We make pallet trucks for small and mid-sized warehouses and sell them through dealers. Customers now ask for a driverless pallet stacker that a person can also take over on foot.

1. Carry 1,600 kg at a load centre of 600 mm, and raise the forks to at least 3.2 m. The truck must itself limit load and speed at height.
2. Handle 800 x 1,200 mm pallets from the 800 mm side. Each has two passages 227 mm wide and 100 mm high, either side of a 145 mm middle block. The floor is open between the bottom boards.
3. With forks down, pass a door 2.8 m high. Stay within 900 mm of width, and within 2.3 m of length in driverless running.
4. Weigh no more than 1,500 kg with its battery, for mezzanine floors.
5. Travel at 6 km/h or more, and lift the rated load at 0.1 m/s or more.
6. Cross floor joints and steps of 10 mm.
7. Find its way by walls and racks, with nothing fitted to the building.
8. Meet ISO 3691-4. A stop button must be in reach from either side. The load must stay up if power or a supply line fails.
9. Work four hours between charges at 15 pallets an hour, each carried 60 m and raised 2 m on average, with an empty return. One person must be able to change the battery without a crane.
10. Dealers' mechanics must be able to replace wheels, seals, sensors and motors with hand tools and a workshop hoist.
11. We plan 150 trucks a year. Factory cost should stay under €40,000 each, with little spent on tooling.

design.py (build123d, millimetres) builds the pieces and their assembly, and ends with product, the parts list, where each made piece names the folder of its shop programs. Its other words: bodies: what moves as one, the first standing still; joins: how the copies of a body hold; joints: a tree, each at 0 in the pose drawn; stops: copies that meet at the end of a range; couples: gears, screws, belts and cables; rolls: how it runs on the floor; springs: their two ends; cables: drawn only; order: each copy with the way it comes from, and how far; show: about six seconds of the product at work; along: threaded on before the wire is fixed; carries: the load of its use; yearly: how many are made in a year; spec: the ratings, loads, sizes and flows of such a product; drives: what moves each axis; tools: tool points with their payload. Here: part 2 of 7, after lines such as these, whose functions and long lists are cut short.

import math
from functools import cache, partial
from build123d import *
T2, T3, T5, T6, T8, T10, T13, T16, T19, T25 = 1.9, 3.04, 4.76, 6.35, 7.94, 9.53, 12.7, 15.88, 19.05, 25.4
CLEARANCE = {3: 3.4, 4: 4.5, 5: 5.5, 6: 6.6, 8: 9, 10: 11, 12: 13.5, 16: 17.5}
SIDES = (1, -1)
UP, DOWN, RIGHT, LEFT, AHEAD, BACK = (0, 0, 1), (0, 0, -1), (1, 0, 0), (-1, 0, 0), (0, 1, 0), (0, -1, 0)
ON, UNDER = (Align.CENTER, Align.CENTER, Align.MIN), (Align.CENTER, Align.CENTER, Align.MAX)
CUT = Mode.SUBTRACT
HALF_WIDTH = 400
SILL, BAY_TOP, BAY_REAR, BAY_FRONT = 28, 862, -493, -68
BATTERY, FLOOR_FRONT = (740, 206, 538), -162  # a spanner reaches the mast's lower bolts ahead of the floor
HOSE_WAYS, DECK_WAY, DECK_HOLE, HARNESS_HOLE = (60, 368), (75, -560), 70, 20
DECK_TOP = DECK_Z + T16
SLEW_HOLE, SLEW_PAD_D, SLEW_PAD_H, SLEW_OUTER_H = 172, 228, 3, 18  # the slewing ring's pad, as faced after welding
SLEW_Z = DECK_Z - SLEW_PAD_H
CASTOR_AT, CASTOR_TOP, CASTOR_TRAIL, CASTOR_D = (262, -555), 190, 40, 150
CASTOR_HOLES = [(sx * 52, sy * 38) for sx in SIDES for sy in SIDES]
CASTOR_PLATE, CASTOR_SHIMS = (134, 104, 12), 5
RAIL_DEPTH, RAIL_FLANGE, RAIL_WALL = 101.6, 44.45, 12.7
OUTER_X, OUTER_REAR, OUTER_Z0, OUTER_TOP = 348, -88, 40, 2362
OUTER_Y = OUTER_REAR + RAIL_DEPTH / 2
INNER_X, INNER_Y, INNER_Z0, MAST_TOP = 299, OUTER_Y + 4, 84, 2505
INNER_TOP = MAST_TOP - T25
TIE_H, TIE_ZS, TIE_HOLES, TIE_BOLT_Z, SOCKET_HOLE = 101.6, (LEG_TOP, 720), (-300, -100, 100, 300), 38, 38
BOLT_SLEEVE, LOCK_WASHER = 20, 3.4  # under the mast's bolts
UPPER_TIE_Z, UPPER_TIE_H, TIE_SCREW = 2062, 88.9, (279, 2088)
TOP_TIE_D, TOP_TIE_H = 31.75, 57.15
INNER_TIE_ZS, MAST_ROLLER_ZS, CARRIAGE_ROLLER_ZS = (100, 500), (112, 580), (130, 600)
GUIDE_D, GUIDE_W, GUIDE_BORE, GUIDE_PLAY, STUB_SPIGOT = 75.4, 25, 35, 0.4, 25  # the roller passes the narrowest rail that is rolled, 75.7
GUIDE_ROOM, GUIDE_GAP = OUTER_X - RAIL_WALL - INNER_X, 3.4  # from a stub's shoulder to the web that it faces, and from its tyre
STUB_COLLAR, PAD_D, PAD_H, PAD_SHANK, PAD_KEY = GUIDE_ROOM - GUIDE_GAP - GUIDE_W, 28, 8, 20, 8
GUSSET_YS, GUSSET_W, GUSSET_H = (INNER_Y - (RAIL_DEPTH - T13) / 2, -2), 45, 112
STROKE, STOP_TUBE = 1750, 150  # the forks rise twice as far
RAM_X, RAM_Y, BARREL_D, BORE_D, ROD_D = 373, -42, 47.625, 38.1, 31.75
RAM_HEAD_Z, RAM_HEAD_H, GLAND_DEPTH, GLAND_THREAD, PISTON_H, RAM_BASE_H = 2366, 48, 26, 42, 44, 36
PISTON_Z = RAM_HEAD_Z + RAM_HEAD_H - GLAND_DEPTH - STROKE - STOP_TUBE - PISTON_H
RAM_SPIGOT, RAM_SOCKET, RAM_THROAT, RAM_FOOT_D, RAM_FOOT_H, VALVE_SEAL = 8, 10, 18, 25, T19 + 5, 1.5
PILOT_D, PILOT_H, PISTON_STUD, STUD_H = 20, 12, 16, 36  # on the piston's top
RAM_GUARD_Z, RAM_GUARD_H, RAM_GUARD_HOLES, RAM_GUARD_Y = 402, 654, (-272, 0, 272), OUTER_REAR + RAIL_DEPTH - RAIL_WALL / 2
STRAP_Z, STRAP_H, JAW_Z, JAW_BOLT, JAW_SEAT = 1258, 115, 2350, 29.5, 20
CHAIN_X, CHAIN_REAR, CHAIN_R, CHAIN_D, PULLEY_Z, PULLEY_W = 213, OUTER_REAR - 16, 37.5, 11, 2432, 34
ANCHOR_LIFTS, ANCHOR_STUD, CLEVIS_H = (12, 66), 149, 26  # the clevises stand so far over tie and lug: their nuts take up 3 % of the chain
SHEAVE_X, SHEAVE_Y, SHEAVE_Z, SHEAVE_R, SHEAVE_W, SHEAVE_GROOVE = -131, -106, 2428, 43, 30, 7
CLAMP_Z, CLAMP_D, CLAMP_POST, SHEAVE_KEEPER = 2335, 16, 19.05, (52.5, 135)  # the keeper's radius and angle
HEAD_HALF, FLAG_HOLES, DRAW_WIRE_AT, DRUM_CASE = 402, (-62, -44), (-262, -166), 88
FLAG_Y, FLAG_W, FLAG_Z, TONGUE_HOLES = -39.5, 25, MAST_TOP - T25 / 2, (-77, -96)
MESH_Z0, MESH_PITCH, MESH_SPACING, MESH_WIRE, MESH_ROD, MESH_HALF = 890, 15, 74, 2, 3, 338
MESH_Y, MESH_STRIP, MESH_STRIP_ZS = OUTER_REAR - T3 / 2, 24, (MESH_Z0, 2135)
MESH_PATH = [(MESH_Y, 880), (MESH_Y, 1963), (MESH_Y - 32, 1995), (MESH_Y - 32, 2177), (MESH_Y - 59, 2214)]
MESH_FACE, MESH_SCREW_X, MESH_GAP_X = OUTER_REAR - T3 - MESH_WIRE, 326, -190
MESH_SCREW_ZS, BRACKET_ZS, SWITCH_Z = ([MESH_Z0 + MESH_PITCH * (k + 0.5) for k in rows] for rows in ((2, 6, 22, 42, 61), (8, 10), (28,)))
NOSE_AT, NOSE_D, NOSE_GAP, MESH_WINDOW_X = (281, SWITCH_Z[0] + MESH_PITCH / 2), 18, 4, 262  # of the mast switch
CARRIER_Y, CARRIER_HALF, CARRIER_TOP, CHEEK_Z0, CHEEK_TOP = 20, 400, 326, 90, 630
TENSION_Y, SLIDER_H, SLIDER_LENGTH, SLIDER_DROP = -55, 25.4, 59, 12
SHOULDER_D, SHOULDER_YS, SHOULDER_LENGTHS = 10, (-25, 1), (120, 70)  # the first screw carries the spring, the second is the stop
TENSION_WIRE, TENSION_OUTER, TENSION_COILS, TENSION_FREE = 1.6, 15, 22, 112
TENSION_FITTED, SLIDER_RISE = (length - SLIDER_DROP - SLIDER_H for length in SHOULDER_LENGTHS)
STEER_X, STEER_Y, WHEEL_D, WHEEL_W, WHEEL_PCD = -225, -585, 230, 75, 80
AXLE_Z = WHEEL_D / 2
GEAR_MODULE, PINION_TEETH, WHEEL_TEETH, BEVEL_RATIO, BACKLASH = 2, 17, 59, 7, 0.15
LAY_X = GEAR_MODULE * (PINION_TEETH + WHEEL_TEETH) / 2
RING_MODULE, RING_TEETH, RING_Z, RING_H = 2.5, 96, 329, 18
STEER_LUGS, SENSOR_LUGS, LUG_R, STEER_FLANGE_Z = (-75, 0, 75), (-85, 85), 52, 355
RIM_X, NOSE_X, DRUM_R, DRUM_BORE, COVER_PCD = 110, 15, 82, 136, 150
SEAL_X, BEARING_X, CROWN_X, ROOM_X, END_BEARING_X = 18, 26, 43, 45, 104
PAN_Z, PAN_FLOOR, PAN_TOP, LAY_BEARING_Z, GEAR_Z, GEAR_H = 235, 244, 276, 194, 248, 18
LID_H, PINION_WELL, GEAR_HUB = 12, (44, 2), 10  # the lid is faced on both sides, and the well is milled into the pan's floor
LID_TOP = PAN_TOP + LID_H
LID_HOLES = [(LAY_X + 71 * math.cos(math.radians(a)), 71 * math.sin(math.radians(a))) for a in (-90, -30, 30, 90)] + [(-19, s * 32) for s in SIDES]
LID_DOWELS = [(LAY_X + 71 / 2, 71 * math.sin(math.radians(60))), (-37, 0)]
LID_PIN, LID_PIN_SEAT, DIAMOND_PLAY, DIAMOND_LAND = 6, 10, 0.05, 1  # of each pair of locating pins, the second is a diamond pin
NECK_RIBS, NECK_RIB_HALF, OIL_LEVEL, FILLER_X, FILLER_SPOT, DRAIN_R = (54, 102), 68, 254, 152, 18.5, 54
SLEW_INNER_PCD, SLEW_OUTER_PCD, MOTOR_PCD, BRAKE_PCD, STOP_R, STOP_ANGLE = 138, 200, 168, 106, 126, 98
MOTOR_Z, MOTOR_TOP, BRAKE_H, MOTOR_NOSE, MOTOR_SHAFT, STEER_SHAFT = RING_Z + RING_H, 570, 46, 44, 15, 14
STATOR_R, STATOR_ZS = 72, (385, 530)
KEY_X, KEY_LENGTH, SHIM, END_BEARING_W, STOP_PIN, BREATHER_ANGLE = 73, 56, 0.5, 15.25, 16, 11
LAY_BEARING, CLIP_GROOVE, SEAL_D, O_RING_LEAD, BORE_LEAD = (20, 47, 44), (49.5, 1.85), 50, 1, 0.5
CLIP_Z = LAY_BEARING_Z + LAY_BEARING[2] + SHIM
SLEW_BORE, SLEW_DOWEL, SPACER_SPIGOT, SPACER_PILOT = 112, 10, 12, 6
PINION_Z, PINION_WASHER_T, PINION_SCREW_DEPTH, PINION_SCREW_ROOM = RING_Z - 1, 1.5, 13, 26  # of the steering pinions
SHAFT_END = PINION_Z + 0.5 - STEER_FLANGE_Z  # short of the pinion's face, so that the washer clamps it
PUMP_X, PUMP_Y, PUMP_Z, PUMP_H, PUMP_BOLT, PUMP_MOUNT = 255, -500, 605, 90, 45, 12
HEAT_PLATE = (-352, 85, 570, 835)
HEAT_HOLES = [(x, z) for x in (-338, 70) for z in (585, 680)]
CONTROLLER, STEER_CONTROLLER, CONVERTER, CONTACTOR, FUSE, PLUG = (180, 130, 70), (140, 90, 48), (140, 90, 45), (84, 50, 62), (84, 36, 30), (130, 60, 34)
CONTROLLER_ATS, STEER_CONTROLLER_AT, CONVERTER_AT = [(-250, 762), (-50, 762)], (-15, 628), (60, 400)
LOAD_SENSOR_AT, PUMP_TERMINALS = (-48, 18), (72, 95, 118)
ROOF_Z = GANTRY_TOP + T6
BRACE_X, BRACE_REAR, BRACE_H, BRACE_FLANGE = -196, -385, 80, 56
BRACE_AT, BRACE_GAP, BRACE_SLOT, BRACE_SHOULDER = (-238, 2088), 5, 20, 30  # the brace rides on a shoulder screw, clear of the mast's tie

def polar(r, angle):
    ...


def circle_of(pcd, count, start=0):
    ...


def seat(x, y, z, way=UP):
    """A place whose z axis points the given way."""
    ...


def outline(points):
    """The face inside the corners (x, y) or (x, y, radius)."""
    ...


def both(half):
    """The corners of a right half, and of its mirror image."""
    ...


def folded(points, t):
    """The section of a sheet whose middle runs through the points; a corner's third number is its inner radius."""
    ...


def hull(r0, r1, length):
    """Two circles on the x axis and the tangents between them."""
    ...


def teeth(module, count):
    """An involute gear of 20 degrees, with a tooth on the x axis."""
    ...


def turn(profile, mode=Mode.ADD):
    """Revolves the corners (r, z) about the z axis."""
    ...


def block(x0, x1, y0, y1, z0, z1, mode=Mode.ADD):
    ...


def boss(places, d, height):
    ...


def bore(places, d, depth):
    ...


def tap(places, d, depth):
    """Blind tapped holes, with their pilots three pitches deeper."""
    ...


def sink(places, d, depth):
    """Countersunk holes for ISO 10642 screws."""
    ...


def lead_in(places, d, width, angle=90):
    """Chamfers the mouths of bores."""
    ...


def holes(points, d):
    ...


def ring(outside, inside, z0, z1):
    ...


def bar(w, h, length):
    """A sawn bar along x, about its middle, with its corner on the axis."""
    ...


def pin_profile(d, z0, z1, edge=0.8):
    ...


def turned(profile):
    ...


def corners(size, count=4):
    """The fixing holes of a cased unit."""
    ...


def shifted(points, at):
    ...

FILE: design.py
def make_castor_shim():
    """With the screws slack it pulls out along y: one comes out for each 2 that the drive wheel wears, so that this keeps its load."""
    with BuildPart() as p:
        with BuildSketch():
            RectangleRounded(*CASTOR_PLATE[:2], 4)
            with Locations(*[(x, -y) for x, y in CASTOR_HOLES if y > 0]):
                SlotCenterToCenter(4 * CASTOR_HOLES[0][1], CLEARANCE[10], rotation=90, mode=CUT)
        extrude(amount=T2)
    return p.part


def make_castor_plate():
    with BuildPart() as p:
        with BuildSketch():
            RectangleRounded(*CASTOR_PLATE)
            holes(CASTOR_HOLES, CLEARANCE[10])
        extrude(amount=-8)
        turn([(0, -8), (42, -8), (42, -18), (10, -18), (10, -30), (0, -30)])
    return p.part


def make_castor_fork():
    axle = CASTOR_D / 2 - CASTOR_TOP
    with BuildPart() as p:
        with BuildSketch(Plane.YZ):
            add(outline([(-42, -22), (-30, -60, 20), (CASTOR_TRAIL - 16, axle - 20, 14), (CASTOR_TRAIL + 24, axle - 20, 18), (50, -22)]))
        extrude(amount=36, both=True)
        block(-30, 30, -60, 90, -32, axle - 30, CUT)
        boss([(0, 0, -22)], 80, 3.9)
        bore([(0, 0, -18)], 20.1, 14)
        boss([seat(-36, CASTOR_TRAIL, axle, RIGHT)], 20, 72)
    return p.part


def make_castor_wheel():
    r = CASTOR_D / 2
    return turned([(10.05, -29.8), (24, -29.8), (26, -8), (56, -8), (58, -27), (r, -27, 6), (r, 27, 6), (58, 27), (56, 8), (26, 8), (24, 29.8), (10.05, 29.8)])


# ---------------------------------------------------------------- Drive unit
WHEEL_SHAFT = [(0, -14), (21.5, -14), (22.47, -13), (22.47, 0), (51, 0), (52, 1), (52, 11), (51, 12), (19, 12), (19, BEARING_X - 1), (18.5, BEARING_X), (15.005, BEARING_X), (15.005, CROWN_X - 1), (14.02, CROWN_X - 0.2), (14.02, END_BEARING_X - 1.3), (13.2, END_BEARING_X - 0.5), (10.005, END_BEARING_X - 0.5), (10.005, 117.7), (9.2, 118.5), (0, 118.5)]
CUP_SEAT = 47.01  # H7: the end bearing's cup stands still and is shimmed, so the cover slides over it by hand
GEAR_COVER = [(24, 103), (67.2, 103), (67.97, 103.8), (67.97, 105), (66.45, 105), (66.45, 107.65), (67.97, 107.65), (67.97, RIM_X), (DRUM_R, RIM_X), (DRUM_R, 117), (DRUM_R - 1, 118), (36, 118), (30, 135), (0, 135), (0, 131), (20, 131), (20, END_BEARING_X + END_BEARING_W + SHIM), (CUP_SEAT / 2, END_BEARING_X + END_BEARING_W + SHIM), (CUP_SEAT / 2, 103.5)]
HOUSING_DRUM = [(0, NOSE_X), (24, NOSE_X), (35, NOSE_X + 2, 3), (37, 38, 4), (76, 46, 8), (77, 86, 4), (DRUM_R, 90, 3), (DRUM_R, RIM_X), (0, RIM_X)]
NOSE_CORE = [(0, NOSE_X + 2), (19, NOSE_X + 2), (23, SEAL_X + 3, 3), (23, BEARING_X + 1, 3), (25, BEARING_X + 4, 3), (25, ROOM_X, 2)]  # it follows the seats, so that the nose is no heavier than the wall that feeds it
HOUSING_ROOM = [*NOSE_CORE, (30, ROOM_X, 4), (66, 53, 6), (66, RIM_X), (0, RIM_X)]
AXLE = Pos(0, 0, AXLE_Z) * Rot(0, 90, 0)


def gear_blank(module, count, bore_d, height):
    tip, r = module * (count + 2) / 2, bore_d / 2
    return [(r + 0.5, 0), (tip, 0), (tip, height), (r + 0.5, height), (r, height - 0.5), (r, 0.5)]


MOTOR_PINION = gear_blank(GEAR_MODULE, PINION_TEETH, MOTOR_SHAFT, GEAR_H + 2)
STEER_PINION = gear_blank(RING_MODULE, PINION_TEETH, STEER_SHAFT, RING_H + 2)
RING_GEAR = [(41.5, -5), (SLEW_BORE / 2 - 0.6, -5), (SLEW_BORE / 2 - 0.02, -4.4), (SLEW_BORE / 2 - 0.02, 0), *gear_blank(RING_MODULE, RING_TEETH, 82, RING_H)[1:5], (41, -4.5)]
GEAR_WHEEL = [(9.5, -GEAR_HUB), (15, -GEAR_HUB), (15, 0), *gear_blank(GEAR_MODULE, WHEEL_TEETH, 18, GEAR_H)[1:5], (9, 0.5 - GEAR_HUB)]


def housing_body(stock=0.0):
    """The casting's outside; stock stands on the rim and on the top."""
    with BuildPart() as p:
        drum = HOUSING_DRUM[:-2] + [(DRUM_R, RIM_X + 2 * stock), (0, RIM_X + 2 * stock)]
        revolve(AXLE * Plane.XZ.location * outline(drum), Axis((0, 0, AXLE_Z), RIGHT))
        if stock:
            extrude(outline([(RIM_X + stock, -90), (RIM_X + 1.8 * stock, 0), (RIM_X + stock, 90), (130, 90), (130, -90)]), amount=PAN_Z, dir=UP, mode=CUT)
        with BuildSketch(Plane.XY.offset(AXLE_Z + 25)) as neck:  # two ribs carry the wheel's loads out to the pan's walls
            with Locations((LAY_X, 0)):
                Ellipse(32, 34)
            for x in NECK_RIBS:
                add(Pos(x, 0) * outline(both([(5, -NECK_RIB_HALF, 4), (7, 0), (5, NECK_RIB_HALF, 4)])))
            fillet([v for v in neck.vertices() if 10 < abs(v.Y) < 40], 6)
        extrude(amount=PAN_Z - AXLE_Z - 20)
        fillet(p.edges(Select.NEW), 2.5)
        with BuildSketch(Plane.YZ.offset(-60)) as roof:
            add(outline(both([(0, PAN_Z), (90, PAN_Z + 3), (90, PAN_TOP + stock * 0.9), (0, PAN_TOP + stock * 1.8)] if stock else [(0, PAN_Z), (90, PAN_Z + 3), (90, PAN_TOP)])))
        slab = extrude(roof.sketch, amount=240, mode=Mode.PRIVATE)
        add(slab & extrude(Pos(0, 0, PAN_Z - 5) * hull(46, 78, LAY_X), amount=60, dir=UP, mode=Mode.PRIVATE))
    return p.part


def housing_room(past=0.0):
    """The casting's inside as cored; past is the length of the prints."""
    with BuildPart() as p:
        revolve(AXLE * Plane.XZ.location * outline(HOUSING_ROOM[:-2] + [(66, RIM_X + past), (0, RIM_X + past)]), Axis((0, 0, AXLE_Z), RIGHT))
        boss([seat(NOSE_X - past, 0, AXLE_Z, RIGHT)], 38, 40 + past)
        boss([(LAY_X, 0, AXLE_Z + 50)], 36, PAN_FLOOR - AXLE_Z - 45)
        pan = extrude(Pos(0, 0, PAN_FLOOR) * hull(25, 64, LAY_X), amount=PAN_TOP - PAN_FLOOR + past, dir=UP, mode=Mode.PRIVATE)
        add(pan.solid().fillet(1.9, pan.edges().group_by(Axis.Z)[0]))
    return p.part


def make_gear_housing():
    with BuildPart() as p:
        add(housing_body())
        add(housing_room(), mode=CUT)
        for d, x in ((DRUM_BORE, 101), (54.96, BEARING_X), (SEAL_D, SEAL_X), (44, NOSE_X - 1)):
            bore([seat(RIM_X, 0, AXLE_Z, RIGHT)], d, RIM_X - x)
        lead_in([seat(RIM_X, 0, AXLE_Z, RIGHT)], DRUM_BORE, O_RING_LEAD, 60)
        lead_in([seat(ROOM_X, 0, AXLE_Z, RIGHT)], 54.96, 2 * BORE_LEAD)
        lead_in([seat(BEARING_X, 0, AXLE_Z, RIGHT)], SEAL_D, BORE_LEAD)
        bore([(LAY_X, 0, PAN_TOP)], LAY_BEARING[1] + 0.01, PAN_TOP - LAY_BEARING_Z + SHIM)
        bore([(LAY_X, 0, PAN_TOP)], 41, PAN_TOP - AXLE_Z - 55)
        lead_in([(LAY_X, 0, PAN_FLOOR)], LAY_BEARING[1], BORE_LEAD)
        bore([(0, 0, PAN_FLOOR)], *PINION_WELL)
        bore([(LAY_X, 0, CLIP_Z + CLIP_GROOVE[1])], *CLIP_GROOVE)  # DIN 472, 47
        bore([seat(FILLER_X + 5, 0, OIL_LEVEL, RIGHT)], FILLER_SPOT, 5)  # filler and level plug: the oil stands up to the lower part of the spur gears
        bore([seat(FILLER_X, 0, OIL_LEVEL, RIGHT)], 10, 16)
        tap([(x, y, PAN_TOP) for x, y in LID_HOLES], 8, 16)
        bore([(x, y, PAN_TOP) for x, y in LID_DOWELS], LID_PIN, 12)
        tap([seat(RIM_X, y, AXLE_Z + z, RIGHT) for y, z in circle_of(COVER_PCD, 6)], 6, 14)
    return p.part


def make_gear_lid():
    with BuildPart() as p:
        with BuildSketch():
            add(hull(88, 78, LAY_X))
            holes([(0, 0)], MOTOR_NOSE)
            holes(circle_of(SLEW_INNER_PCD, 6, 30), 8)
            holes(LID_DOWELS + circle_of(SLEW_INNER_PCD, 2), LID_PIN)
            holes([(STOP_R, 0)], STOP_PIN)
            holes([polar(STOP_R - 2, BREATHER_ANGLE)], 10)
        extrude(amount=LID_H)
        sink([(x, y, LID_H) for x, y in LID_HOLES], 8, LID_H)
        lead_in([(0, 0, LID_H)], MOTOR_NOSE, O_RING_LEAD, 60)
    return p.part


def make_diamond_pin(d):
    """Its lands lie on y, and x points to the round dowel, so that the holes' distance may stray."""
    r, land, shank = (d - DIAMOND_PLAY) / 2, DIAMOND_LAND / 2, d + 0.02
    with BuildPart() as p:
        with BuildSketch():
            add(outline(both([(land, -r), (0.7 * r, 0), (land, r)])))
        extrude(amount=LID_PIN_SEAT)
        turn(pin_profile(2 * r, -LID_PIN_SEAT, LID_PIN_SEAT), mode=Mode.INTERSECT)
        turn([*pin_profile(shank, -LID_PIN_SEAT, 0, 0.6)[:3], (shank / 2, 0), (0, 0)])
    return p.part


def make_breather():
    return turned([(2, -10), (5, -10), (5, 0), (7, 0), (7, 6), (5, 8), (0, 8), (0, 3), (2, 3)])


def make_gear_cover():
    with BuildPart() as p:
        turn(GEAR_COVER)
        bore([(x, y, 118) for x, y in circle_of(COVER_PCD, 6, 90)], CLEARANCE[6], 8)
        bore([(DRAIN_R, 0, 118)], 10, 15)  # drain
    return p.part


def make_wheel_shaft():
    with BuildPart() as p:
        turn(WHEEL_SHAFT)
        bore([(x, y, 12) for x, y in circle_of(WHEEL_PCD, 5)], 12, 12)
        tap([(0, 0, 118.5)], 8, 20)
        with BuildSketch(Plane.YZ.offset(10)):  # DIN 6885 keyseat, 8 wide
            with Locations((0, KEY_X)):
                SlotOverall(KEY_LENGTH, 8, rotation=90)
        extrude(amount=6, mode=CUT)
    return p.part


def make_key(w, h, length):
    """DIN 6885 A, along z with its underside on x = 0."""
    with BuildPart() as p:
        with BuildSketch(Plane.YZ):
            SlotOverall(length - 0.04, w - 0.02, rotation=90)
        extrude(amount=h)
    return p.part


def make_drive_wheel():
    r, w = WHEEL_D / 2, WHEEL_W / 2
    with BuildPart() as p:
        turn([(22.5, -12), (85, -12, 5), (87, -w), (r, -w, 8), (r, w, 8), (87, w), (85, 0, 5), (22.5, 0)])
        bore([(x, y, 0) for x, y in circle_of(WHEEL_PCD, 5)], CLEARANCE[12], 12)
    return p.part


def make_crown_wheel():
    with BuildPart() as p:
        turn([(14, CROWN_X + SHIM), (20, CROWN_X + SHIM), (21, 93), (44, 93), (45, 84.6), (64, 87.3), (64, 99), (24, 101), (15, 101), (15, END_BEARING_X), (14, END_BEARING_X)])
        block(0, 17.3, -4, 4, CROWN_X, END_BEARING_X, CUT)
    return p.part


def make_bevel_pinion():
    with BuildPart() as p:
        turn([(0, AXLE_Z + 45), (8.3, AXLE_Z + 45), (11, AXLE_Z + 64), (11, AXLE_Z + 69), (13, AXLE_Z + 72), (13, LAY_BEARING_Z), (10, LAY_BEARING_Z), (10, GEAR_Z - GEAR_HUB - 0.5), (9.015, GEAR_Z - GEAR_HUB - 0.5), (9.015, GEAR_Z + GEAR_H - 0.5), (8, GEAR_Z + GEAR_H - 0.5), (8, PAN_TOP - 2), (0, PAN_TOP - 2)])
        with BuildSketch(Plane.YZ.offset(5.5)):
            with Locations((0, GEAR_Z + 5)):
                SlotOverall(20, 6, rotation=90)
        extrude(amount=6, mode=CUT)
    return p.part


def make_gear(blank, module, count, key=None, bolted=False):
    """A hobbed blank; key: the width of its DIN 6885 keyway, and how far that reaches from the axis."""
    web = module * (count / 2 - 1.5)
    with BuildPart() as p:
        turn([(min(r, web), z) for r, z in blank])
        if key:
            block(0, key[1], -key[0] / 2, key[0] / 2, -20, 40, CUT)
        if bolted:
            sink([(x, y, RING_H) for x, y in circle_of(SLEW_INNER_PCD, 6, 30)], 8, RING_H)
            bore([(x, y, RING_H) for x, y in circle_of(MOTOR_PCD, 6)], 6, RING_H)
        rim = Face(teeth(module, count).outer_wire(), [Wire.make_circle(web - 1)])
        add(Solid.extrude(rim, (0, 0, max(z for _, z in blank))))
    return p.part


MOTOR_KEY, STEER_KEY, GEAR_KEY = (5, 9.8), (5, 9.3), (6, 11.8)


def make_motor_pinion():
    return make_gear(MOTOR_PINION, GEAR_MODULE, PINION_TEETH, MOTOR_KEY)


def make_gear_wheel():
    return make_gear(GEAR_WHEEL, GEAR_MODULE, WHEEL_TEETH, GEAR_KEY)


def make_steering_pinion():
    return make_gear(STEER_PINION, RING_MODULE, PINION_TEETH, STEER_KEY)


def make_ring_gear():
    return make_gear(RING_GEAR, RING_MODULE, RING_TEETH, bolted=True)


def make_slewing_inner():
    with BuildPart() as p:
        turn([(SLEW_BORE / 2, LID_TOP), (84, LID_TOP), (84, 297), (88, 301), (84, 305), (84, RING_Z), (SLEW_BORE / 2, RING_Z)])
        bore([seat(x, y, LID_TOP, DOWN) for x, y in circle_of(SLEW_INNER_PCD, 2)], LID_PIN + 0.02, 12)
        bore([(x, y, RING_Z) for x, y in circle_of(SLEW_INNER_PCD, 6, 30)], CLEARANCE[8], 45)
    return p.part


def make_slewing_outer():
    with BuildPart() as p:
        turn([(84.08, SLEW_Z - SLEW_OUTER_H), (114, SLEW_Z - SLEW_OUTER_H), (114, SLEW_Z), (84.08, SLEW_Z), (84.08, 305), (88.08, 301), (84.08, 297)])
        bore([(x, y, SLEW_Z) for x, y in circle_of(SLEW_OUTER_PCD, 8, 22.5)], 10, SLEW_OUTER_H)
        bore([(x, y, SLEW_Z) for x, y in circle_of(SLEW_OUTER_PCD, 2)], SLEW_DOWEL + 0.02, 12)
    return p.part


def make_traction_stator():
    nose = MOTOR_NOSE / 2 - 0.03
    with BuildPart() as p:
        turn([(10.05, PAN_TOP + 1), (nose - 1, PAN_TOP + 1), (nose, PAN_TOP + 2), (nose, 281), (20.45, 281), (20.45, 283.6), (nose, 283.6), (nose, 291), (38, 300), (40, MOTOR_Z), (92, MOTOR_Z), (92, MOTOR_Z + 10), (66, MOTOR_Z + 10), (66, STATOR_ZS[0]), (STATOR_R, STATOR_ZS[0]), (STATOR_R, STATOR_ZS[1]), (66, STATOR_ZS[1]), (66, MOTOR_TOP, 3), (10.05, MOTOR_TOP), (10.05, 535), (42.5, 535), (42.5, 380), (10.05, 380)])
        bore([(x, y, MOTOR_Z + 10) for x, y in circle_of(MOTOR_PCD, 6)], CLEARANCE[6], 10)
        bore([(x, y, MOTOR_TOP) for x, y in circle_of(BRAKE_PCD, 3, 90)], 6, 14)
        block(-30, 30, 60, 84, 495, 545)
        boss([(x, 75, 545) for x in (-20, 0, 20)], 12, 8)
    return p.part


def make_traction_rotor():
    r = MOTOR_SHAFT / 2 + 0.01
    with BuildPart() as p:
        turn([(0, GEAR_Z - 1), (r - 0.5, GEAR_Z - 1), (r, GEAR_Z - 0.5), (r, GEAR_Z + GEAR_H + 1), (10, GEAR_Z + GEAR_H + 1), (10, 380.2), (42, 380.2), (42, 534.8), (10, 534.8), (10, MOTOR_TOP + 4), (8, MOTOR_TOP + 4), (8, MOTOR_TOP + 24), (5, MOTOR_TOP + 24), (5, MOTOR_TOP + BRAKE_H + 22), (0, MOTOR_TOP + BRAKE_H + 22)])
        block(0, MOTOR_KEY[1] - 0.3, -2.49, 2.49, GEAR_Z + 1, GEAR_Z + GEAR_H - 1)
        block(0, 10, -2.49, 2.49, MOTOR_TOP + 6, MOTOR_TOP + 22)
    return p.part


def make_brake_body():
    with BuildPart() as p:
        turn([(44, 0), (62, 0), (62, BRAKE_H, 3), (5.5, BRAKE_H), (5.5, 26), (17, 26), (17, 13.3), (44, 13.3)])
        bore([(x, y, BRAKE_H) for x, y in circle_of(BRAKE_PCD, 3, 90)], CLEARANCE[6], BRAKE_H)
        bore([(s * 35, 0, BRAKE_H) for s in SIDES], 4, 10)
    return p.part


def make_brake_disc():
    with BuildPart() as p:
        turn([(8, 4), (43, 4), (43, 13), (16, 13), (16, 24), (8, 24)])
        block(0, 10.3, -2.5, 2.5, 4, 24, CUT)
    return p.part


def make_encoder_body():
    with BuildPart() as p:
        with BuildSketch():
            SlotOverall(82, 16)
            holes([(s * 35, 0) for s in SIDES], CLEARANCE[4])
        extrude(amount=3)
        turn([(0, 0), (29, 0), (29, 36, 4), (0, 36)])
        bore([(0, 0, 26)], 20.1, 26)
    return p.part


def keyed_case(lugs, profile):
    """A flanged unit that stands beside the ring gear, located by the pilots under its two outer lugs."""
    with BuildPart() as p:
        with BuildSketch():
            Circle(38)
            for a in lugs:
                add(Rot(0, 0, a) * hull(16, 10, LUG_R))
            holes([polar(LUG_R, a) for a in lugs], CLEARANCE[8])
        extrude(amount=10)
        turn(profile)
        bore([(0, 0, 30)], 18.1, 30)
        for a in lugs:
            bore([seat(*polar(LUG_R, a), 0, DOWN)], SPACER_SPIGOT + (0.02 if a else 0.5), SPACER_PILOT + 0.3)
    return p.part


def make_steering_motor():
    return keyed_case(STEER_LUGS, [(0, 0), (40, 0), (40, 92, 3), (36, 95), (36, 102), (40, 102), (40, 225, 4), (26, 225), (26, 248, 4), (0, 248)])


def make_steering_sensor():
    return keyed_case(SENSOR_LUGS, [(0, 0), (29, 0), (29, 58, 4), (0, 58)])


def make_output_shaft():
    """Its pinion slides on by hand and is clamped against the shoulder by an end screw, so that no press loads the unit's bearings."""
    r, low = STEER_SHAFT / 2 - 0.01, PINION_Z - STEER_FLANGE_Z
    with BuildPart() as p:
        turn([(0, SHAFT_END), (r - 0.5, SHAFT_END), (r, SHAFT_END + 0.5), (r, low + RING_H + 2), (9, low + RING_H + 2), (9, 29.8), (0, 29.8)])
        block(0, STEER_KEY[1] - 0.3, -2.49, 2.49, low + 2, low + RING_H)
        bore([seat(0, 0, SHAFT_END, DOWN)], 5, PINION_SCREW_DEPTH)  # DIN 332 centre thread, M5
    return p.part


SPACER_H, SPIGOT_R, PILOT_R, SPACER_BORE = STEER_FLANGE_Z - DECK_TOP, SPACER_SPIGOT / 2 - 0.02, SPACER_SPIGOT / 2 - 0.04, 8.5
MOTOR_SPACER = [*pin_profile(2 * SPIGOT_R, -SPACER_PILOT, 0, 0.5)[:3], (SPIGOT_R, 0), (10.5, 0), (10.5, SPACER_H), (PILOT_R, SPACER_H), *pin_profile(2 * PILOT_R, 0, SPACER_H + SPACER_PILOT, 0.5)[3:]]


def make_motor_spacer():
    """Stands in a hole that is reamed after welding, in one jig with the slewing ring's dowels; the unit's screw goes through it into the drive plate."""
    with BuildPart() as p:
        turn(MOTOR_SPACER)
        bore([(0, 0, SPACER_H + SPACER_PILOT)], SPACER_BORE, SPACER_H + 2 * SPACER_PILOT)
    return p.part


# ---------------------------------------------------------------- Power pack, battery and cased units
def make_pump_block():
    with BuildPart() as p:
        Box(150, 128, PUMP_H, align=(Align.CENTER, Align.MAX, Align.CENTER))
        bore([seat(s * PUMP_BOLT, 0, 0, AHEAD) for s in SIDES], 10, 20)
        boss([seat(0, -128, 10, BACK)], 36, 42)  # lowering valve
        boss([seat(50, -128, -15, BACK)], 22, 22)  # relief valve
        boss([seat(-75, y, -25, LEFT) for y in (-80, -110)], 20, 14)  # hose ports
        bore([seat(LOAD_SENSOR_AT[0], -128, LOAD_SENSOR_AT[1], BACK)], 10, 14)  # gauge port, on the rams' side of the valves
    return p.part


def make_load_sensor():
    with BuildPart() as p:
        with BuildSketch():
            RegularPolygon(9.5, 6, major_radius=False)
        extrude(amount=8)
        turn([(0, -10), (5, -10), (5, 0), (9, 0), (9, 30, 2), (0, 30)])
    return p.part


def make_pump_motor():
    with BuildPart() as p:
        turn([(0, 0), (60, 0), (60, 160), (56, 163), (56, 182, 8), (0, 182)])
        boss([seat(-55, 0, z, LEFT) for z in PUMP_TERMINALS], 14, 18)
    return p.part


def make_oil_tank():
    with BuildPart() as p:
        with BuildSketch(Plane.XY.shift_origin((0, -20, 0))):
            RectangleRounded(190, 190, 35)
        extrude(amount=-220)
        fillet(p.edges().group_by(Axis.Z)[0], 15)
        with BuildSketch(Plane.XY.shift_origin((0, -20, 0)).offset(-4)):
            RectangleRounded(182, 182, 31)
        extrude(amount=-200, mode=CUT)
        boss([(0, 0, -64)], 70, 62)  # gear pump
        boss([(0, 0, -190)], 22, 130)  # suction pipe and strainer
        boss([(84, 0, 0)], 16, 22)  # breather
    return p.part


def make_battery():
    w, d, h = BATTERY
    with BuildPart() as p:
        with BuildSketch():
            RectangleRounded(w, d, 10)
        extrude(amount=h)
        block(-w / 2 + 5, w / 2 - 5, -d / 2 + 5, d / 2 - 5, h - 20, h, CUT)
        for s in SIDES:  # eyes to pull and to lift it by
            with BuildSketch(Plane.YZ.offset(s * (w / 2 - 2.5))):
                add(outline(both([(40, h), (26, h + 44, 14)])))
                holes([(0, h + 16)], 28)
            extrude(amount=2.5, both=True)
        cells = [(k - 5.5) * (w - 14) / 12 for k in range(12)]
        boss([(x, 0, h - 20) for x in cells], 34, 24)
        for k, (a, b) in enumerate(zip(cells, cells[1:])):
            block(a - 10, b + 10, 55 * (-1) ** k - 11, 55 * (-1) ** k + 11, h - 20, h + 2)
        boss([(x, -55 * s, h - 20) for x, s in zip((cells[0], cells[-1]), (1, 1))], 26, 28)
    return p.part


def make_cased(size, count, screw, studs=0, sockets=()):
    """A bought unit on a base plate, with its terminal studs and keyed M12 sockets."""
    w, h, depth = size
    with BuildPart() as p:
        with BuildSketch():
            RectangleRounded(w, h, 5)
            holes(corners(size, count), CLEARANCE[screw])
        extrude(amount=6)
        with BuildSketch():
            RectangleRounded(w - 34, h - 2, 6)
        extrude(amount=depth)
        chamfer(p.edges().group_by(Axis.Z)[-1], 3)
        if studs:
            boss([((k - (studs - 1) / 2) * 26, -h / 2 + 18, depth) for k in range(studs)], 14, 8)
        if sockets:
            with BuildSketch(Plane.XY.offset(depth)):
                with Locations(*sockets):
                    Circle(7)
                    Circle(5, mode=CUT)
                    Rectangle(2, 8, align=(Align.CENTER, Align.MIN), mode=CUT)
            extrude(amount=5)
    return p.part


def make_heat_plate():
    x0, x1, z0, z1 = HEAT_PLATE
    with BuildPart() as p:
        with BuildSketch(Plane.XZ):
            add(outline([(x0, z0, 8), (x1, z0, 8), (x1, z1, 8), (x0, z1, 8)]))
            holes(HEAT_HOLES, CLEARANCE[8])
            holes([*(q for at in CONTROLLER_ATS for q in shifted(corners(CONTROLLER), at)), *shifted(corners(STEER_CONTROLLER, 2), STEER_CONTROLLER_AT)], 6)
        extrude(amount=T6)
    return p.part


def make_horn():
    with BuildPart() as p:
        turn([(0, 0), (36, 0), (36, 24, 8), (20, 32), (0, 32)])
        block(-10, 10, 30, 58, 0, 6)
        bore([(0, 48, 6)], CLEARANCE[6], 6)
    return p.part


def make_harness_bush():
    r = HARNESS_HOLE / 2 + 0.04
    return turned([(r - 1, 0), (r - 0.4, 0), (r, 1), (r, T13), (r + 0.8, T13), (r + 0.8, T13 + 1.5), (r - 1, T13 + 1.5)])

def make_grommet(hole, wall):
    r = hole / 2
    return turned([(r - 1.5, -1.5), (r + 3, -1.5), (r + 3, 0), (r, 0), (r, wall), (r + 3, wall), (r + 3, wall + 1.5), (r - 1.5, wall + 1.5)])


def make_blind_grommet(hole, wall):
    r = hole / 2
    return turned([(0, -5), (r + 4, -5, 2), (r + 4, 0), (r, 0), (r, wall), (r + 0.6, wall), (r - 0.5, wall + 1.5), (r - 1.5, wall + 1.5), (r - 1.5, -3), (0, -3)])


# ---------------------------------------------------------------- Mast
def rail(length):
    """Mast channel with its back on x = 0 and its flanges toward -x."""
    h = RAIL_DEPTH / 2
    with BuildSketch() as s:
        add(outline([(0, -h), (0, h), (-RAIL_FLANGE, h), (-RAIL_FLANGE, h - RAIL_WALL), (-RAIL_WALL, h - RAIL_WALL), (-RAIL_WALL, RAIL_WALL - h), (-RAIL_FLANGE, RAIL_WALL - h), (-RAIL_FLANGE, -h)]))
    extrude(s.sketch, amount=length)


def outer_rail(side):
    """Side -1 is turned half round, so its holes lie in the other flange."""
    with BuildPart() as p:
        rail(OUTER_TOP - OUTER_Z0)
        heights = MESH_SCREW_ZS + BRACKET_ZS + SWITCH_Z * (side > 0)
        bore([seat(MESH_SCREW_X - OUTER_X, -side * RAIL_DEPTH / 2, z - OUTER_Z0, (0, -side, 0)) for z in heights], 6, RAIL_WALL)
        bore([seat(0, side * (RAM_Y - OUTER_Y + s * JAW_BOLT), JAW_Z - OUTER_Z0, RIGHT) for s in SIDES], 6, RAIL_WALL)
        tap([seat(0, side * (RAM_GUARD_Y - OUTER_Y), RAM_GUARD_Z + z - OUTER_Z0, RIGHT) for z in RAM_GUARD_HOLES], 6, 12)
    return p.part


def inner_rail(side):
    with BuildPart() as p:
        rail(INNER_TOP - INNER_Z0)
        bore([seat(0, side * (OUTER_Y - INNER_Y), z - INNER_Z0, RIGHT) for z in MAST_ROLLER_ZS], STUB_SPIGOT, RAIL_WALL)
    return p.part


def make_right_outer_rail():
    return outer_rail(1)


def make_left_outer_rail():
    return outer_rail(-1)


def make_right_inner_rail():
    return inner_rail(1)


def make_left_inner_rail():
    return inner_rail(-1)


def make_mast_tie():
    """The lower one stands on the legs, which take the mast's weight; both are masked where they meet the front wall, and so is the wall."""
    with BuildPart() as p:
        add(bar(T25, TIE_H, 2 * OUTER_X))
        bore([seat(x, 0, TIE_BOLT_Z, BACK) for x in TIE_HOLES], 16, T25)
    return p.part


def make_bolt_sleeve():  # gives a mast bolt the length to stay tight
    return ring(30, 17, 0, BOLT_SLEEVE)


def make_upper_tie():
    with BuildPart() as p:
        add(bar(T25, UPPER_TIE_H, 2 * MESH_SCREW_X))
        bore([seat(x, 0, z - UPPER_TIE_Z, BACK) for x, z in (BRACE_AT, TIE_SCREW)], 8, T25)
    return p.part


def make_top_tie():
    with BuildPart() as p:
        add(bar(TOP_TIE_D, TOP_TIE_H, 2 * OUTER_X))
        bore([(s * CHAIN_X, CHAIN_REAR - OUTER_REAR + TOP_TIE_D, TOP_TIE_H) for s in SIDES], CLEARANCE[12], TOP_TIE_H)
    return p.part


def make_lifting_eye():
    with BuildPart() as p:
        with BuildSketch(Plane.XZ):
            add(outline(both([(58, 0), (36, 86, 44)])))
            holes([(0, 41)], 60)
        extrude(amount=T13 / 2, both=True)
    return p.part


def make_inner_tie():
    return bar(RAIL_WALL, TIE_H, 2 * (INNER_X - RAIL_FLANGE))


def make_inner_top_tie():
    """Keeps the inner rails from bowing out under the couple between rams and pulleys."""
    return bar(9.525, TOP_TIE_H, 2 * (INNER_X - RAIL_FLANGE))


def make_head_gusset():
    """Drawn from the corner between rail and head plate."""
    with BuildPart() as p:
        with BuildSketch(Plane.XZ):
            add(outline([(0, 0), (GUSSET_W, 0), (GUSSET_W, -15, 10), (8, -GUSSET_H), (0, -GUSSET_H)]))
        extrude(amount=T13 / 2, both=True)
    return p.part


def make_head_plate():
    front = INNER_Y + RAIL_DEPTH / 2
    with BuildPart() as p:
        with BuildSketch():
            add(outline(both([(290, -191, 30), (HEAD_HALF, -128, 25), (HEAD_HALF, -22, 14), (320, front, 10), (182, front, 8), (182, -122, 20)])))
        extrude(amount=T25)
        tap([seat(*DRAW_WIRE_AT, 0, DOWN)], 6, 12)
        sink([(s * RAM_X, RAM_Y, T25) for s in SIDES], 12, T25)
        tap([seat(HEAD_HALF, y, T25 / 2, RIGHT) for y in FLAG_HOLES], 6, 12)
    return p.part


def make_wire_end():
    return turned([(0, -9), (3, -9), (3, 0), (5, 0), (5, 6), (2, 14), (0, 14)])


def make_mast_flag():
    y0, y1, low = FLAG_Y - FLAG_W / 2, FLAG_Y + FLAG_W / 2, TONGUE_HOLES[1] - 10
    with BuildPart() as p:
        with BuildSketch(Plane.YZ):
            add(outline([(-71, 10, 3), (y1, 10, 3), (y1, low, 3), (y0, low, 3), (y0, -30, 8), (-71, -14, 3)]))
            holes([(y, 0) for y in FLAG_HOLES], CLEARANCE[6])
            holes([(FLAG_Y, z) for z in TONGUE_HOLES], 5)
        extrude(amount=T3)
    return p.part


def make_flag_tongue():
    with BuildPart() as p:
        with BuildSketch(Plane.YZ):
            with Locations((FLAG_Y, TONGUE_HOLES[0] + 10)):
                RectangleRounded(FLAG_W, 115, 3, align=(Align.CENTER, Align.MAX))
            holes([(FLAG_Y, z) for z in TONGUE_HOLES], CLEARANCE[5])
        extrude(amount=T3)
    return p.part


STUB_R, STUB_END, PAD_Z = (GUIDE_BORE + 0.03) / 2, STUB_COLLAR + GUIDE_W - 2, GUIDE_ROOM - GUIDE_PLAY - PAD_H
STUB = [(8, -RAIL_WALL), (11.9, -RAIL_WALL), (12.4, 0.5 - RAIL_WALL), (12.4, 0), (22, 0), (22, STUB_COLLAR), (STUB_R, STUB_COLLAR), (STUB_R, STUB_END - 1), (16.7, STUB_END), (PAD_D / 2 + 0.1, STUB_END), (PAD_D / 2 + 0.1, PAD_Z - 3), (8, PAD_Z - 3)]
THRUST_PAD = [(0, -PAD_SHANK), (6.6, -PAD_SHANK), (8, 1.4 - PAD_SHANK), (8, -4), (6.6, -4), (6.6, 0), (PAD_D / 2, 0), (PAD_D / 2, PAD_H - 1), (PAD_D / 2 - 2, PAD_H), (0, PAD_H)]


def make_roller_stub():
    return turned(STUB)


def make_guide_roller():
    """The tyre of a sealed roller bearing. Each rail is gauged after welding, and a wide one takes the oversize, 0.4 or 0.8 larger, that leaves 0.3 to 0.8 of play."""
    with BuildPart() as p:
        add(make_outer_ring(GUIDE_BORE, GUIDE_D, GUIDE_W))
        fillet(p.edges().filter_by(GeomType.CIRCLE).group_by(SortBy.RADIUS)[-1], 2)
    return p.part


def make_thrust_pad():
    """Takes side thrust on the rail's web. A key from behind sets it, 3 either way, and a jam screw locks it."""
    with BuildPart() as p:
        turn(THRUST_PAD)
        with BuildSketch():
            RegularPolygon(PAD_KEY / 2, 6, major_radius=False)
        extrude(amount=PAD_SHANK, both=True, mode=CUT)
    return p.part


def make_pulley_lug():
    with BuildPart() as p:
        with BuildSketch(Plane.YZ):
            add(outline(both([(21, -22, 17), (34, INNER_TOP - PULLEY_Z)])))
            holes([(0, 0)], 20)
        extrude(amount=T10 / 2, both=True)
    return p.part


def make_sheave_lug():
    with BuildPart() as p:
        with BuildSketch(Plane.YZ):
            add(outline([(-82, INNER_TOP - SHEAVE_Z), (-16, -20, 18), (20, -20, 16), (20, 16, 16), (-20, INNER_TOP - SHEAVE_Z)]))
            holes([(0, 0)], 12)
            holes([polar(*SHEAVE_KEEPER)], 6)  # a screw lies across the sheave's rim and keeps the cables in
        extrude(amount=T13 / 2, both=True)
    return p.part


PULLEY_GAP = PULLEY_W + 2
PULLEY_GRIP = PULLEY_GAP / 2 + T10
PULLEY_BEARING, TRACK, PULLEY_SEAT = (20, 42, 30), 22, 20.985  # the track takes a leaf chain LL0866, 19 wide, on a tread of five pitches
PULLEY_PLAY = 1  # end play of bearing and spacers between the welded lugs
PULLEY_SPACER = (PULLEY_GAP - PULLEY_PLAY - PULLEY_BEARING[2]) / 2
TREAD_R, RIM_R = CHAIN_R - CHAIN_D / 2, 40
CHAIN_PULLEY = [(19, -17), (RIM_R, -17), (RIM_R, -TRACK / 2), (TREAD_R, -TRACK / 2), (TREAD_R, TRACK / 2), (RIM_R, TRACK / 2), (RIM_R, 17), (21.5, 17), (PULLEY_SEAT, 16.5), (PULLEY_SEAT, -15), (19, -15)]
PULLEY_PIN = [(0, -PULLEY_GRIP - 3), (13, -PULLEY_GRIP - 3), (13, -PULLEY_GRIP), (9.99, -PULLEY_GRIP), (9.99, PULLEY_GRIP - 0.8), (9.2, PULLEY_GRIP), (7.98, PULLEY_GRIP), (7.98, PULLEY_GRIP + 0.2), (6, PULLEY_GRIP + 0.2), (6, PULLEY_GRIP + 1.7), (7.98, PULLEY_GRIP + 1.7), (7.98, PULLEY_GRIP + 4.2), (7.2, PULLEY_GRIP + 5), (0, PULLEY_GRIP + 5)]
SHEAVE = [(14, -15), (48, -15), *[q for s in (-1, 1) for q in ((48, s * SHEAVE_GROOVE - 4), (SHEAVE_R - 3.5, s * SHEAVE_GROOVE - 4), (SHEAVE_R - 3.5, s * SHEAVE_GROOVE + 4), (48, s * SHEAVE_GROOVE + 4))], (48, 15), (16.5, 15), (15.97, 14.5), (15.97, -5), (14, -5)]


def make_chain_pulley():
    return turned(CHAIN_PULLEY)


def make_pulley_pin():
    return turned(PULLEY_PIN)


def make_pulley_spacer():
    return ring(25.4, 20.4, 0, PULLEY_SPACER)


def make_cable_sheave():
    return turned(SHEAVE)


def make_sheave_spacer():
    return ring(15.875, 15.875 - 2 * 1.7, 0, SHEAVE_W / 2 - 3)


def make_cable_clamp():
    """Holds both cables at an end of their run over the sheave."""
    with BuildPart() as p:
        Box(34, CLAMP_D, 20)
        bore([(s * SHEAVE_GROOVE, 0, 10) for s in SIDES], 6, 20)
        sink([seat(0, -CLAMP_D / 2, 0, BACK)], 5, CLAMP_D)
    return p.part


def make_mast_clamp_post():
    """Stands out from the top tie, toward -y."""
    with BuildPart() as p:
        block(-CLAMP_POST / 2, CLAMP_POST / 2, 0, OUTER_REAR - TOP_TIE_D - SHEAVE_Y + SHEAVE_R - CLAMP_D / 2, -CLAMP_POST / 2, CLAMP_POST / 2)
        tap([seat(0, 0, 0, BACK)], 5, 12)
    return p.part


def make_carriage_clamp_post():
    """Stands out from the carriage's tie and carries the tensioner's two screws."""
    with BuildPart() as p:
        block(-T25 / 2, T25 / 2, SHOULDER_YS[0] - 13, CARRIER_Y, -CLAMP_POST, 0)
        bore([(0, y, 0) for y in SHOULDER_YS], 8, CLAMP_POST)
    return p.part


def make_tension_slider():
    """Carries the lower clamp. Its spring keeps both cables taut, and gives as the chains stretch and wear."""
    rear = TENSION_Y + CLAMP_D / 2
    with BuildPart() as p:
        block(-CLAMP_POST / 2, CLAMP_POST / 2, rear, rear + SLIDER_LENGTH, 0, SLIDER_H)
        bore([(0, y, SLIDER_H) for y in SHOULDER_YS], SHOULDER_D + 0.5, SLIDER_H)
        tap([seat(0, rear, SLIDER_H / 2, BACK)], 5, 12)
    return p.part


def make_tension_spring():
    return ring(TENSION_OUTER, TENSION_OUTER - 2 * TENSION_WIRE, 0, TENSION_FITTED)


def make_shoulder_screw(length):
    """ISO 7379, standing on its shoulder."""
    r = SHOULDER_D / 2 - 0.02
    with BuildPart() as p:
        turn([(0, -13), (3.4, -13), (4, -12.4), (4, 0), (r, 0), (r, length), (8, length), (8, length + 7), (0, length + 7)])
        with BuildSketch(Plane.XY.offset(length + 7)):
            RegularPolygon(2.5, 6, major_radius=False)
        extrude(amount=-4, mode=CUT)
    return p.part


def make_chain_anchor():
    """The clevis stands on z = 0, with its slots and pin for the chain's leaves; the stud hangs under it."""
    with BuildPart() as p:
        with BuildSketch(Plane.YZ):
            add(outline(both([(10, 0), (10, CLEVIS_H, 9.5)])))
        extrude(amount=10, both=True)
        for s in SIDES:
            block(s * 2, s * 6.2, -12, 12, 10, CLEVIS_H, CUT)
        boss([seat(-10, 0, CLEVIS_H - 8, RIGHT)], 4.45, 20)
        boss([(0, 0, -ANCHOR_STUD)], 12, ANCHOR_STUD)
    return p.part


# Rams
BARREL_Z = PISTON_Z - RAM_SPIGOT
FOOT_R, FOOT_CLIP_Z, BARREL_SEAT, GLAND_MINOR = RAM_FOOT_D / 2 - 0.05, -T19 - 1.6, RAM_BASE_H - RAM_SPIGOT, GLAND_THREAD / 2 - 0.541 * 1.5
# The base's shoulder is bevelled, so that the weld goes through the barrel's wall and lies flush; its foot passes through the seat, and the valve seals on its end
RAM_BASE = [(8, -RAM_FOOT_H), (FOOT_R - 0.4, -RAM_FOOT_H), (FOOT_R, 0.4 - RAM_FOOT_H), (FOOT_R, FOOT_CLIP_Z), (11.95, FOOT_CLIP_Z), (11.95, FOOT_CLIP_Z + 1.5), (FOOT_R, FOOT_CLIP_Z + 1.5), (FOOT_R, 0), (22.8, 0), (23.8, 1),
            (23.8, BARREL_SEAT - 4), (20, BARREL_SEAT), (19, BARREL_SEAT), (19, RAM_BASE_H - 1), (18, RAM_BASE_H), (8, RAM_BASE_H)]
# A cone under the head's thread leads the piston's seal into the barrel
RAM_HEAD = [(23.9, 0), (25.5, 0), (26.5, 1), (26.5, RAM_HEAD_H - 1), (25.5, RAM_HEAD_H), (GLAND_THREAD / 2, RAM_HEAD_H), (GLAND_THREAD / 2, RAM_THROAT), (GLAND_MINOR, RAM_THROAT), (GLAND_MINOR, RAM_SOCKET + 4), (BORE_D / 2, RAM_SOCKET), (23.9, RAM_SOCKET)]
GLAND = [(15.93, -GLAND_DEPTH), (20, -GLAND_DEPTH), (21, -GLAND_DEPTH + 1), (21, -4), (19.7, -4), (19.7, 0), (26.5, 0), (26.5, 11), (25.5, 12), (20, 12), (20, 6), (15.93, 6)]
# The piston is solid, so that oil has no way to the rod; its pilot and shoulder hold it square in the rod's faced end
PILOT_TOP, STUD_TOP = PISTON_H + PILOT_H, PISTON_H + STUD_H
PISTON = [(0, 0), (18, 0), (18.9, 1), (18.9, 6), (14.3, 6), (14.3, 13), (18.9, 13), (18.9, 24), (17.52, 24), (17.52, 34), (18.9, 34), (18.9, PISTON_H - 1), (18, PISTON_H), (PILOT_D / 2 - 0.02, PISTON_H), (PILOT_D / 2 - 0.02, PILOT_TOP - 0.8),
          (9.2, PILOT_TOP), (6.5, PILOT_TOP), (6.5, PILOT_TOP + 4), (PISTON_STUD / 2, PILOT_TOP + 4), *pin_profile(PISTON_STUD, 0, STUD_TOP, 1.5)[3:]]
ROD_LENGTH = INNER_TOP - PISTON_Z - PISTON_H


def make_cylinder_barrel():
    return ring(BARREL_D, BORE_D, 0, RAM_HEAD_Z + RAM_SOCKET - BARREL_Z)


def make_ram_base():
    return turned(RAM_BASE)


def make_ram_head():
    with BuildPart() as p:
        turn(RAM_HEAD)
        bore([seat(0, 26.5, RAM_SOCKET + 6, AHEAD)], 3, 8)  # vents the room over the piston
    return p.part


def make_gland():
    with BuildPart() as p:
        turn(GLAND)
        bore([seat(s * 26.5, 0, 5, (s, 0, 0)) for s in SIDES], 4, 4)  # for a hook spanner
    return p.part


def make_piston():
    with BuildPart() as p:
        turn(PISTON)
        bore([seat(s * 9, 0, 0, DOWN) for s in SIDES], 5, 6)  # for a pin spanner
    return p.part


def make_piston_seal():
    """A U-cup with its lips toward the oil."""
    return turned([(13.95, 6.6), (15.6, 6.6), (16.7, 10), (17.8, 6.6), (19.4, 6.6), (18.95, 12.95), (14.35, 12.95)])


def make_stop_tube():
    """Keeps piston and gland apart at full stroke, so that they guide the rod as a built-in end."""
    return ring(34.925, 34.925 - 2 * 1.5, 0, STOP_TUBE)


def make_piston_rod():
    with BuildPart() as p:
        Cylinder(ROD_D / 2, ROD_LENGTH, align=ON)
        tap([(0, 0, ROD_LENGTH)], 12, 30)
        tap([seat(0, 0, 0, DOWN)], PISTON_STUD, STUD_H + 4)
        bore([seat(0, 0, 0, DOWN)], PILOT_D, PILOT_H + 1)
        with Locations((0, 0, PILOT_H + 1)):  # the drill's point
            Cone((PILOT_D - 0.5) / 2, 0, 0.3 * (PILOT_D - 0.5), align=ON, mode=CUT)
    return p.part


def make_burst_valve():
    with BuildPart() as p:
        with BuildSketch():
            RegularPolygon(12, 6, major_radius=False)
        extrude(amount=-12)
        boss([(0, 0, -32)], 16, 32 + 18)
        bore([(0, 0, 18)], 8, 50)
    return p.part


def make_ram_seat():
    with BuildPart() as p:
        with BuildSketch():
            add(outline([(OUTER_X - RAM_X, -24), (22, -24, 12), (22, 24, 12), (OUTER_X - RAM_X, 24)]))
            holes([(0, 0)], RAM_FOOT_D)
        extrude(amount=-T19)
    return p.part


def make_ram_strap():
    """Drawn about the ram's axis and its own middle, so that it serves both sides."""
    x, y = BARREL_D / 2 + 2 + T5 / 2, -BARREL_D / 2 - 2 - T5 / 2
    with BuildPart() as p:
        with BuildSketch():
            add(folded([(OUTER_X - RAM_X, y), (x, y, 7), (x, 18)], T5))
        extrude(amount=STRAP_H / 2, both=True)
        bore([seat(x + T5, 0, 0, RIGHT)], 6, 2 * T5)
    return p.part


def make_ram_jaw():
    """Bolted over the barrel's top, it holds that to the rail. With guard, hose, valve, circlip and jaw off and the inner mast propped up, the ram comes out of its seat."""
    web, r = OUTER_X - RAM_X, BARREL_D / 2 + 0.2
    with BuildPart() as p:
        with BuildSketch():
            add(outline([(web, -JAW_BOLT - 8), (JAW_SEAT, -JAW_BOLT - 8, 2), (JAW_SEAT, JAW_BOLT + 8, 2), (web, JAW_BOLT + 8)]))
            Circle(r + 6)
            with Locations((web, 0)):
                SlotCenterToCenter(-2 * web, 2 * r, mode=CUT)
        extrude(amount=T13 / 2, both=True)
        bore([seat(JAW_SEAT, s * JAW_BOLT, 0, RIGHT) for s in SIDES], CLEARANCE[6], JAW_SEAT - web)
    return p.part


def make_ram_guard():
    """Screwed to the rail."""
    web, x, y = OUTER_X - RAM_X + T3 / 2, HALF_WIDTH - RAM_X + T3 / 2 - 2, 32
    with BuildPart() as p:
        with BuildSketch():
            add(folded([(web, RAM_GUARD_Y - RAM_Y + 9), (web, y, 4), (x, y, 4), (x, BAY_FRONT + 2 - RAM_Y)], T3))
        extrude(amount=RAM_GUARD_H / 2, both=True)
        bore([seat(web + T3, RAM_GUARD_Y - RAM_Y, z, RIGHT) for z in RAM_GUARD_HOLES], CLEARANCE[6], 2 * T3)
    return p.part


def mesh_wires():
    """Where the cross wires lie on the upright rods: (y, z)."""
    found = []
    for (y0, z0), (y1, z1) in zip(MESH_PATH, MESH_PATH[1:]):
        way = Vector(y1 - y0, z1 - z0).normalized()
        for z in range(MESH_Z0, round(z1) - 2, MESH_PITCH):
            if z > z0 + 2 and z not in MESH_STRIP_ZS:
                found.append((y0 + (z - z0) * way.X / way.Y - way.Y * (T3 + MESH_WIRE) / 2, z + way.X * (T3 + MESH_WIRE) / 2))
    return found


MESH_BEND = 6
SHORT_WIRES = [w for w in mesh_wires() if ROOF_Z - 8 < w[1] < ROOF_Z + BRACE_H + 8]
SWITCH_WIRE = min(mesh_wires(), key=lambda w: abs(w[1] - NOSE_AT[1]))
LONG_WIRES = [w for w in mesh_wires() if w not in (*SHORT_WIRES, SWITCH_WIRE)]


def make_mesh_rod():
    with BuildPart() as p:
        with BuildLine(Plane.YZ) as path:
            FilletPolyline(*[(y - MESH_Y, z - MESH_PATH[0][1]) for y, z in MESH_PATH], radius=MESH_BEND)
        with BuildSketch():
            Circle(MESH_ROD / 2)
        sweep(path=path.line)
    return p.part


def make_mesh_edge():
    """A strip on each rail, which the cross wires end on."""
    with BuildPart() as p:
        with BuildSketch(Plane.YZ):
            add(folded([MESH_PATH[0], *[(y, z, MESH_BEND - T3 / 2) for y, z in MESH_PATH[1:-1]], MESH_PATH[-1]], T3))
        extrude(amount=MESH_STRIP / 2, both=True)
        bore([seat(0, OUTER_REAR, z, AHEAD) for z in MESH_SCREW_ZS + BRACKET_ZS + SWITCH_Z], CLEARANCE[6], T3)
    return p.part


def make_mesh_strip():
    """Lies across the upright rods in place of a wire."""
    with BuildPart() as p:
        with BuildSketch(Plane.XZ):
            Rectangle(2 * MESH_HALF, 18)
        extrude(amount=T2)
    return p.part


def wire(length):
    with BuildPart() as p:
        Cylinder(MESH_WIRE / 2, length, align=UNDER)
    return p.part


def make_mesh_wire():
    return wire(2 * MESH_HALF)


def make_short_mesh_wire():
    return wire(MESH_HALF - MESH_GAP_X)


def make_switch_mesh_wire():
    """Ends on the last rod, and leaves a window for the mast switch's nose."""
    return wire(MESH_HALF + MESH_WINDOW_X)


def make_type_plate():
    with BuildPart() as p:
        with BuildSketch(Plane.XZ):
            with Locations((14, 0)):
                RectangleRounded(110, 62, 3, align=(Align.MAX, Align.CENTER))
            holes([(0, s * MESH_PITCH) for s in SIDES], CLEARANCE[6])
        extrude(amount=T2)
    return p.part
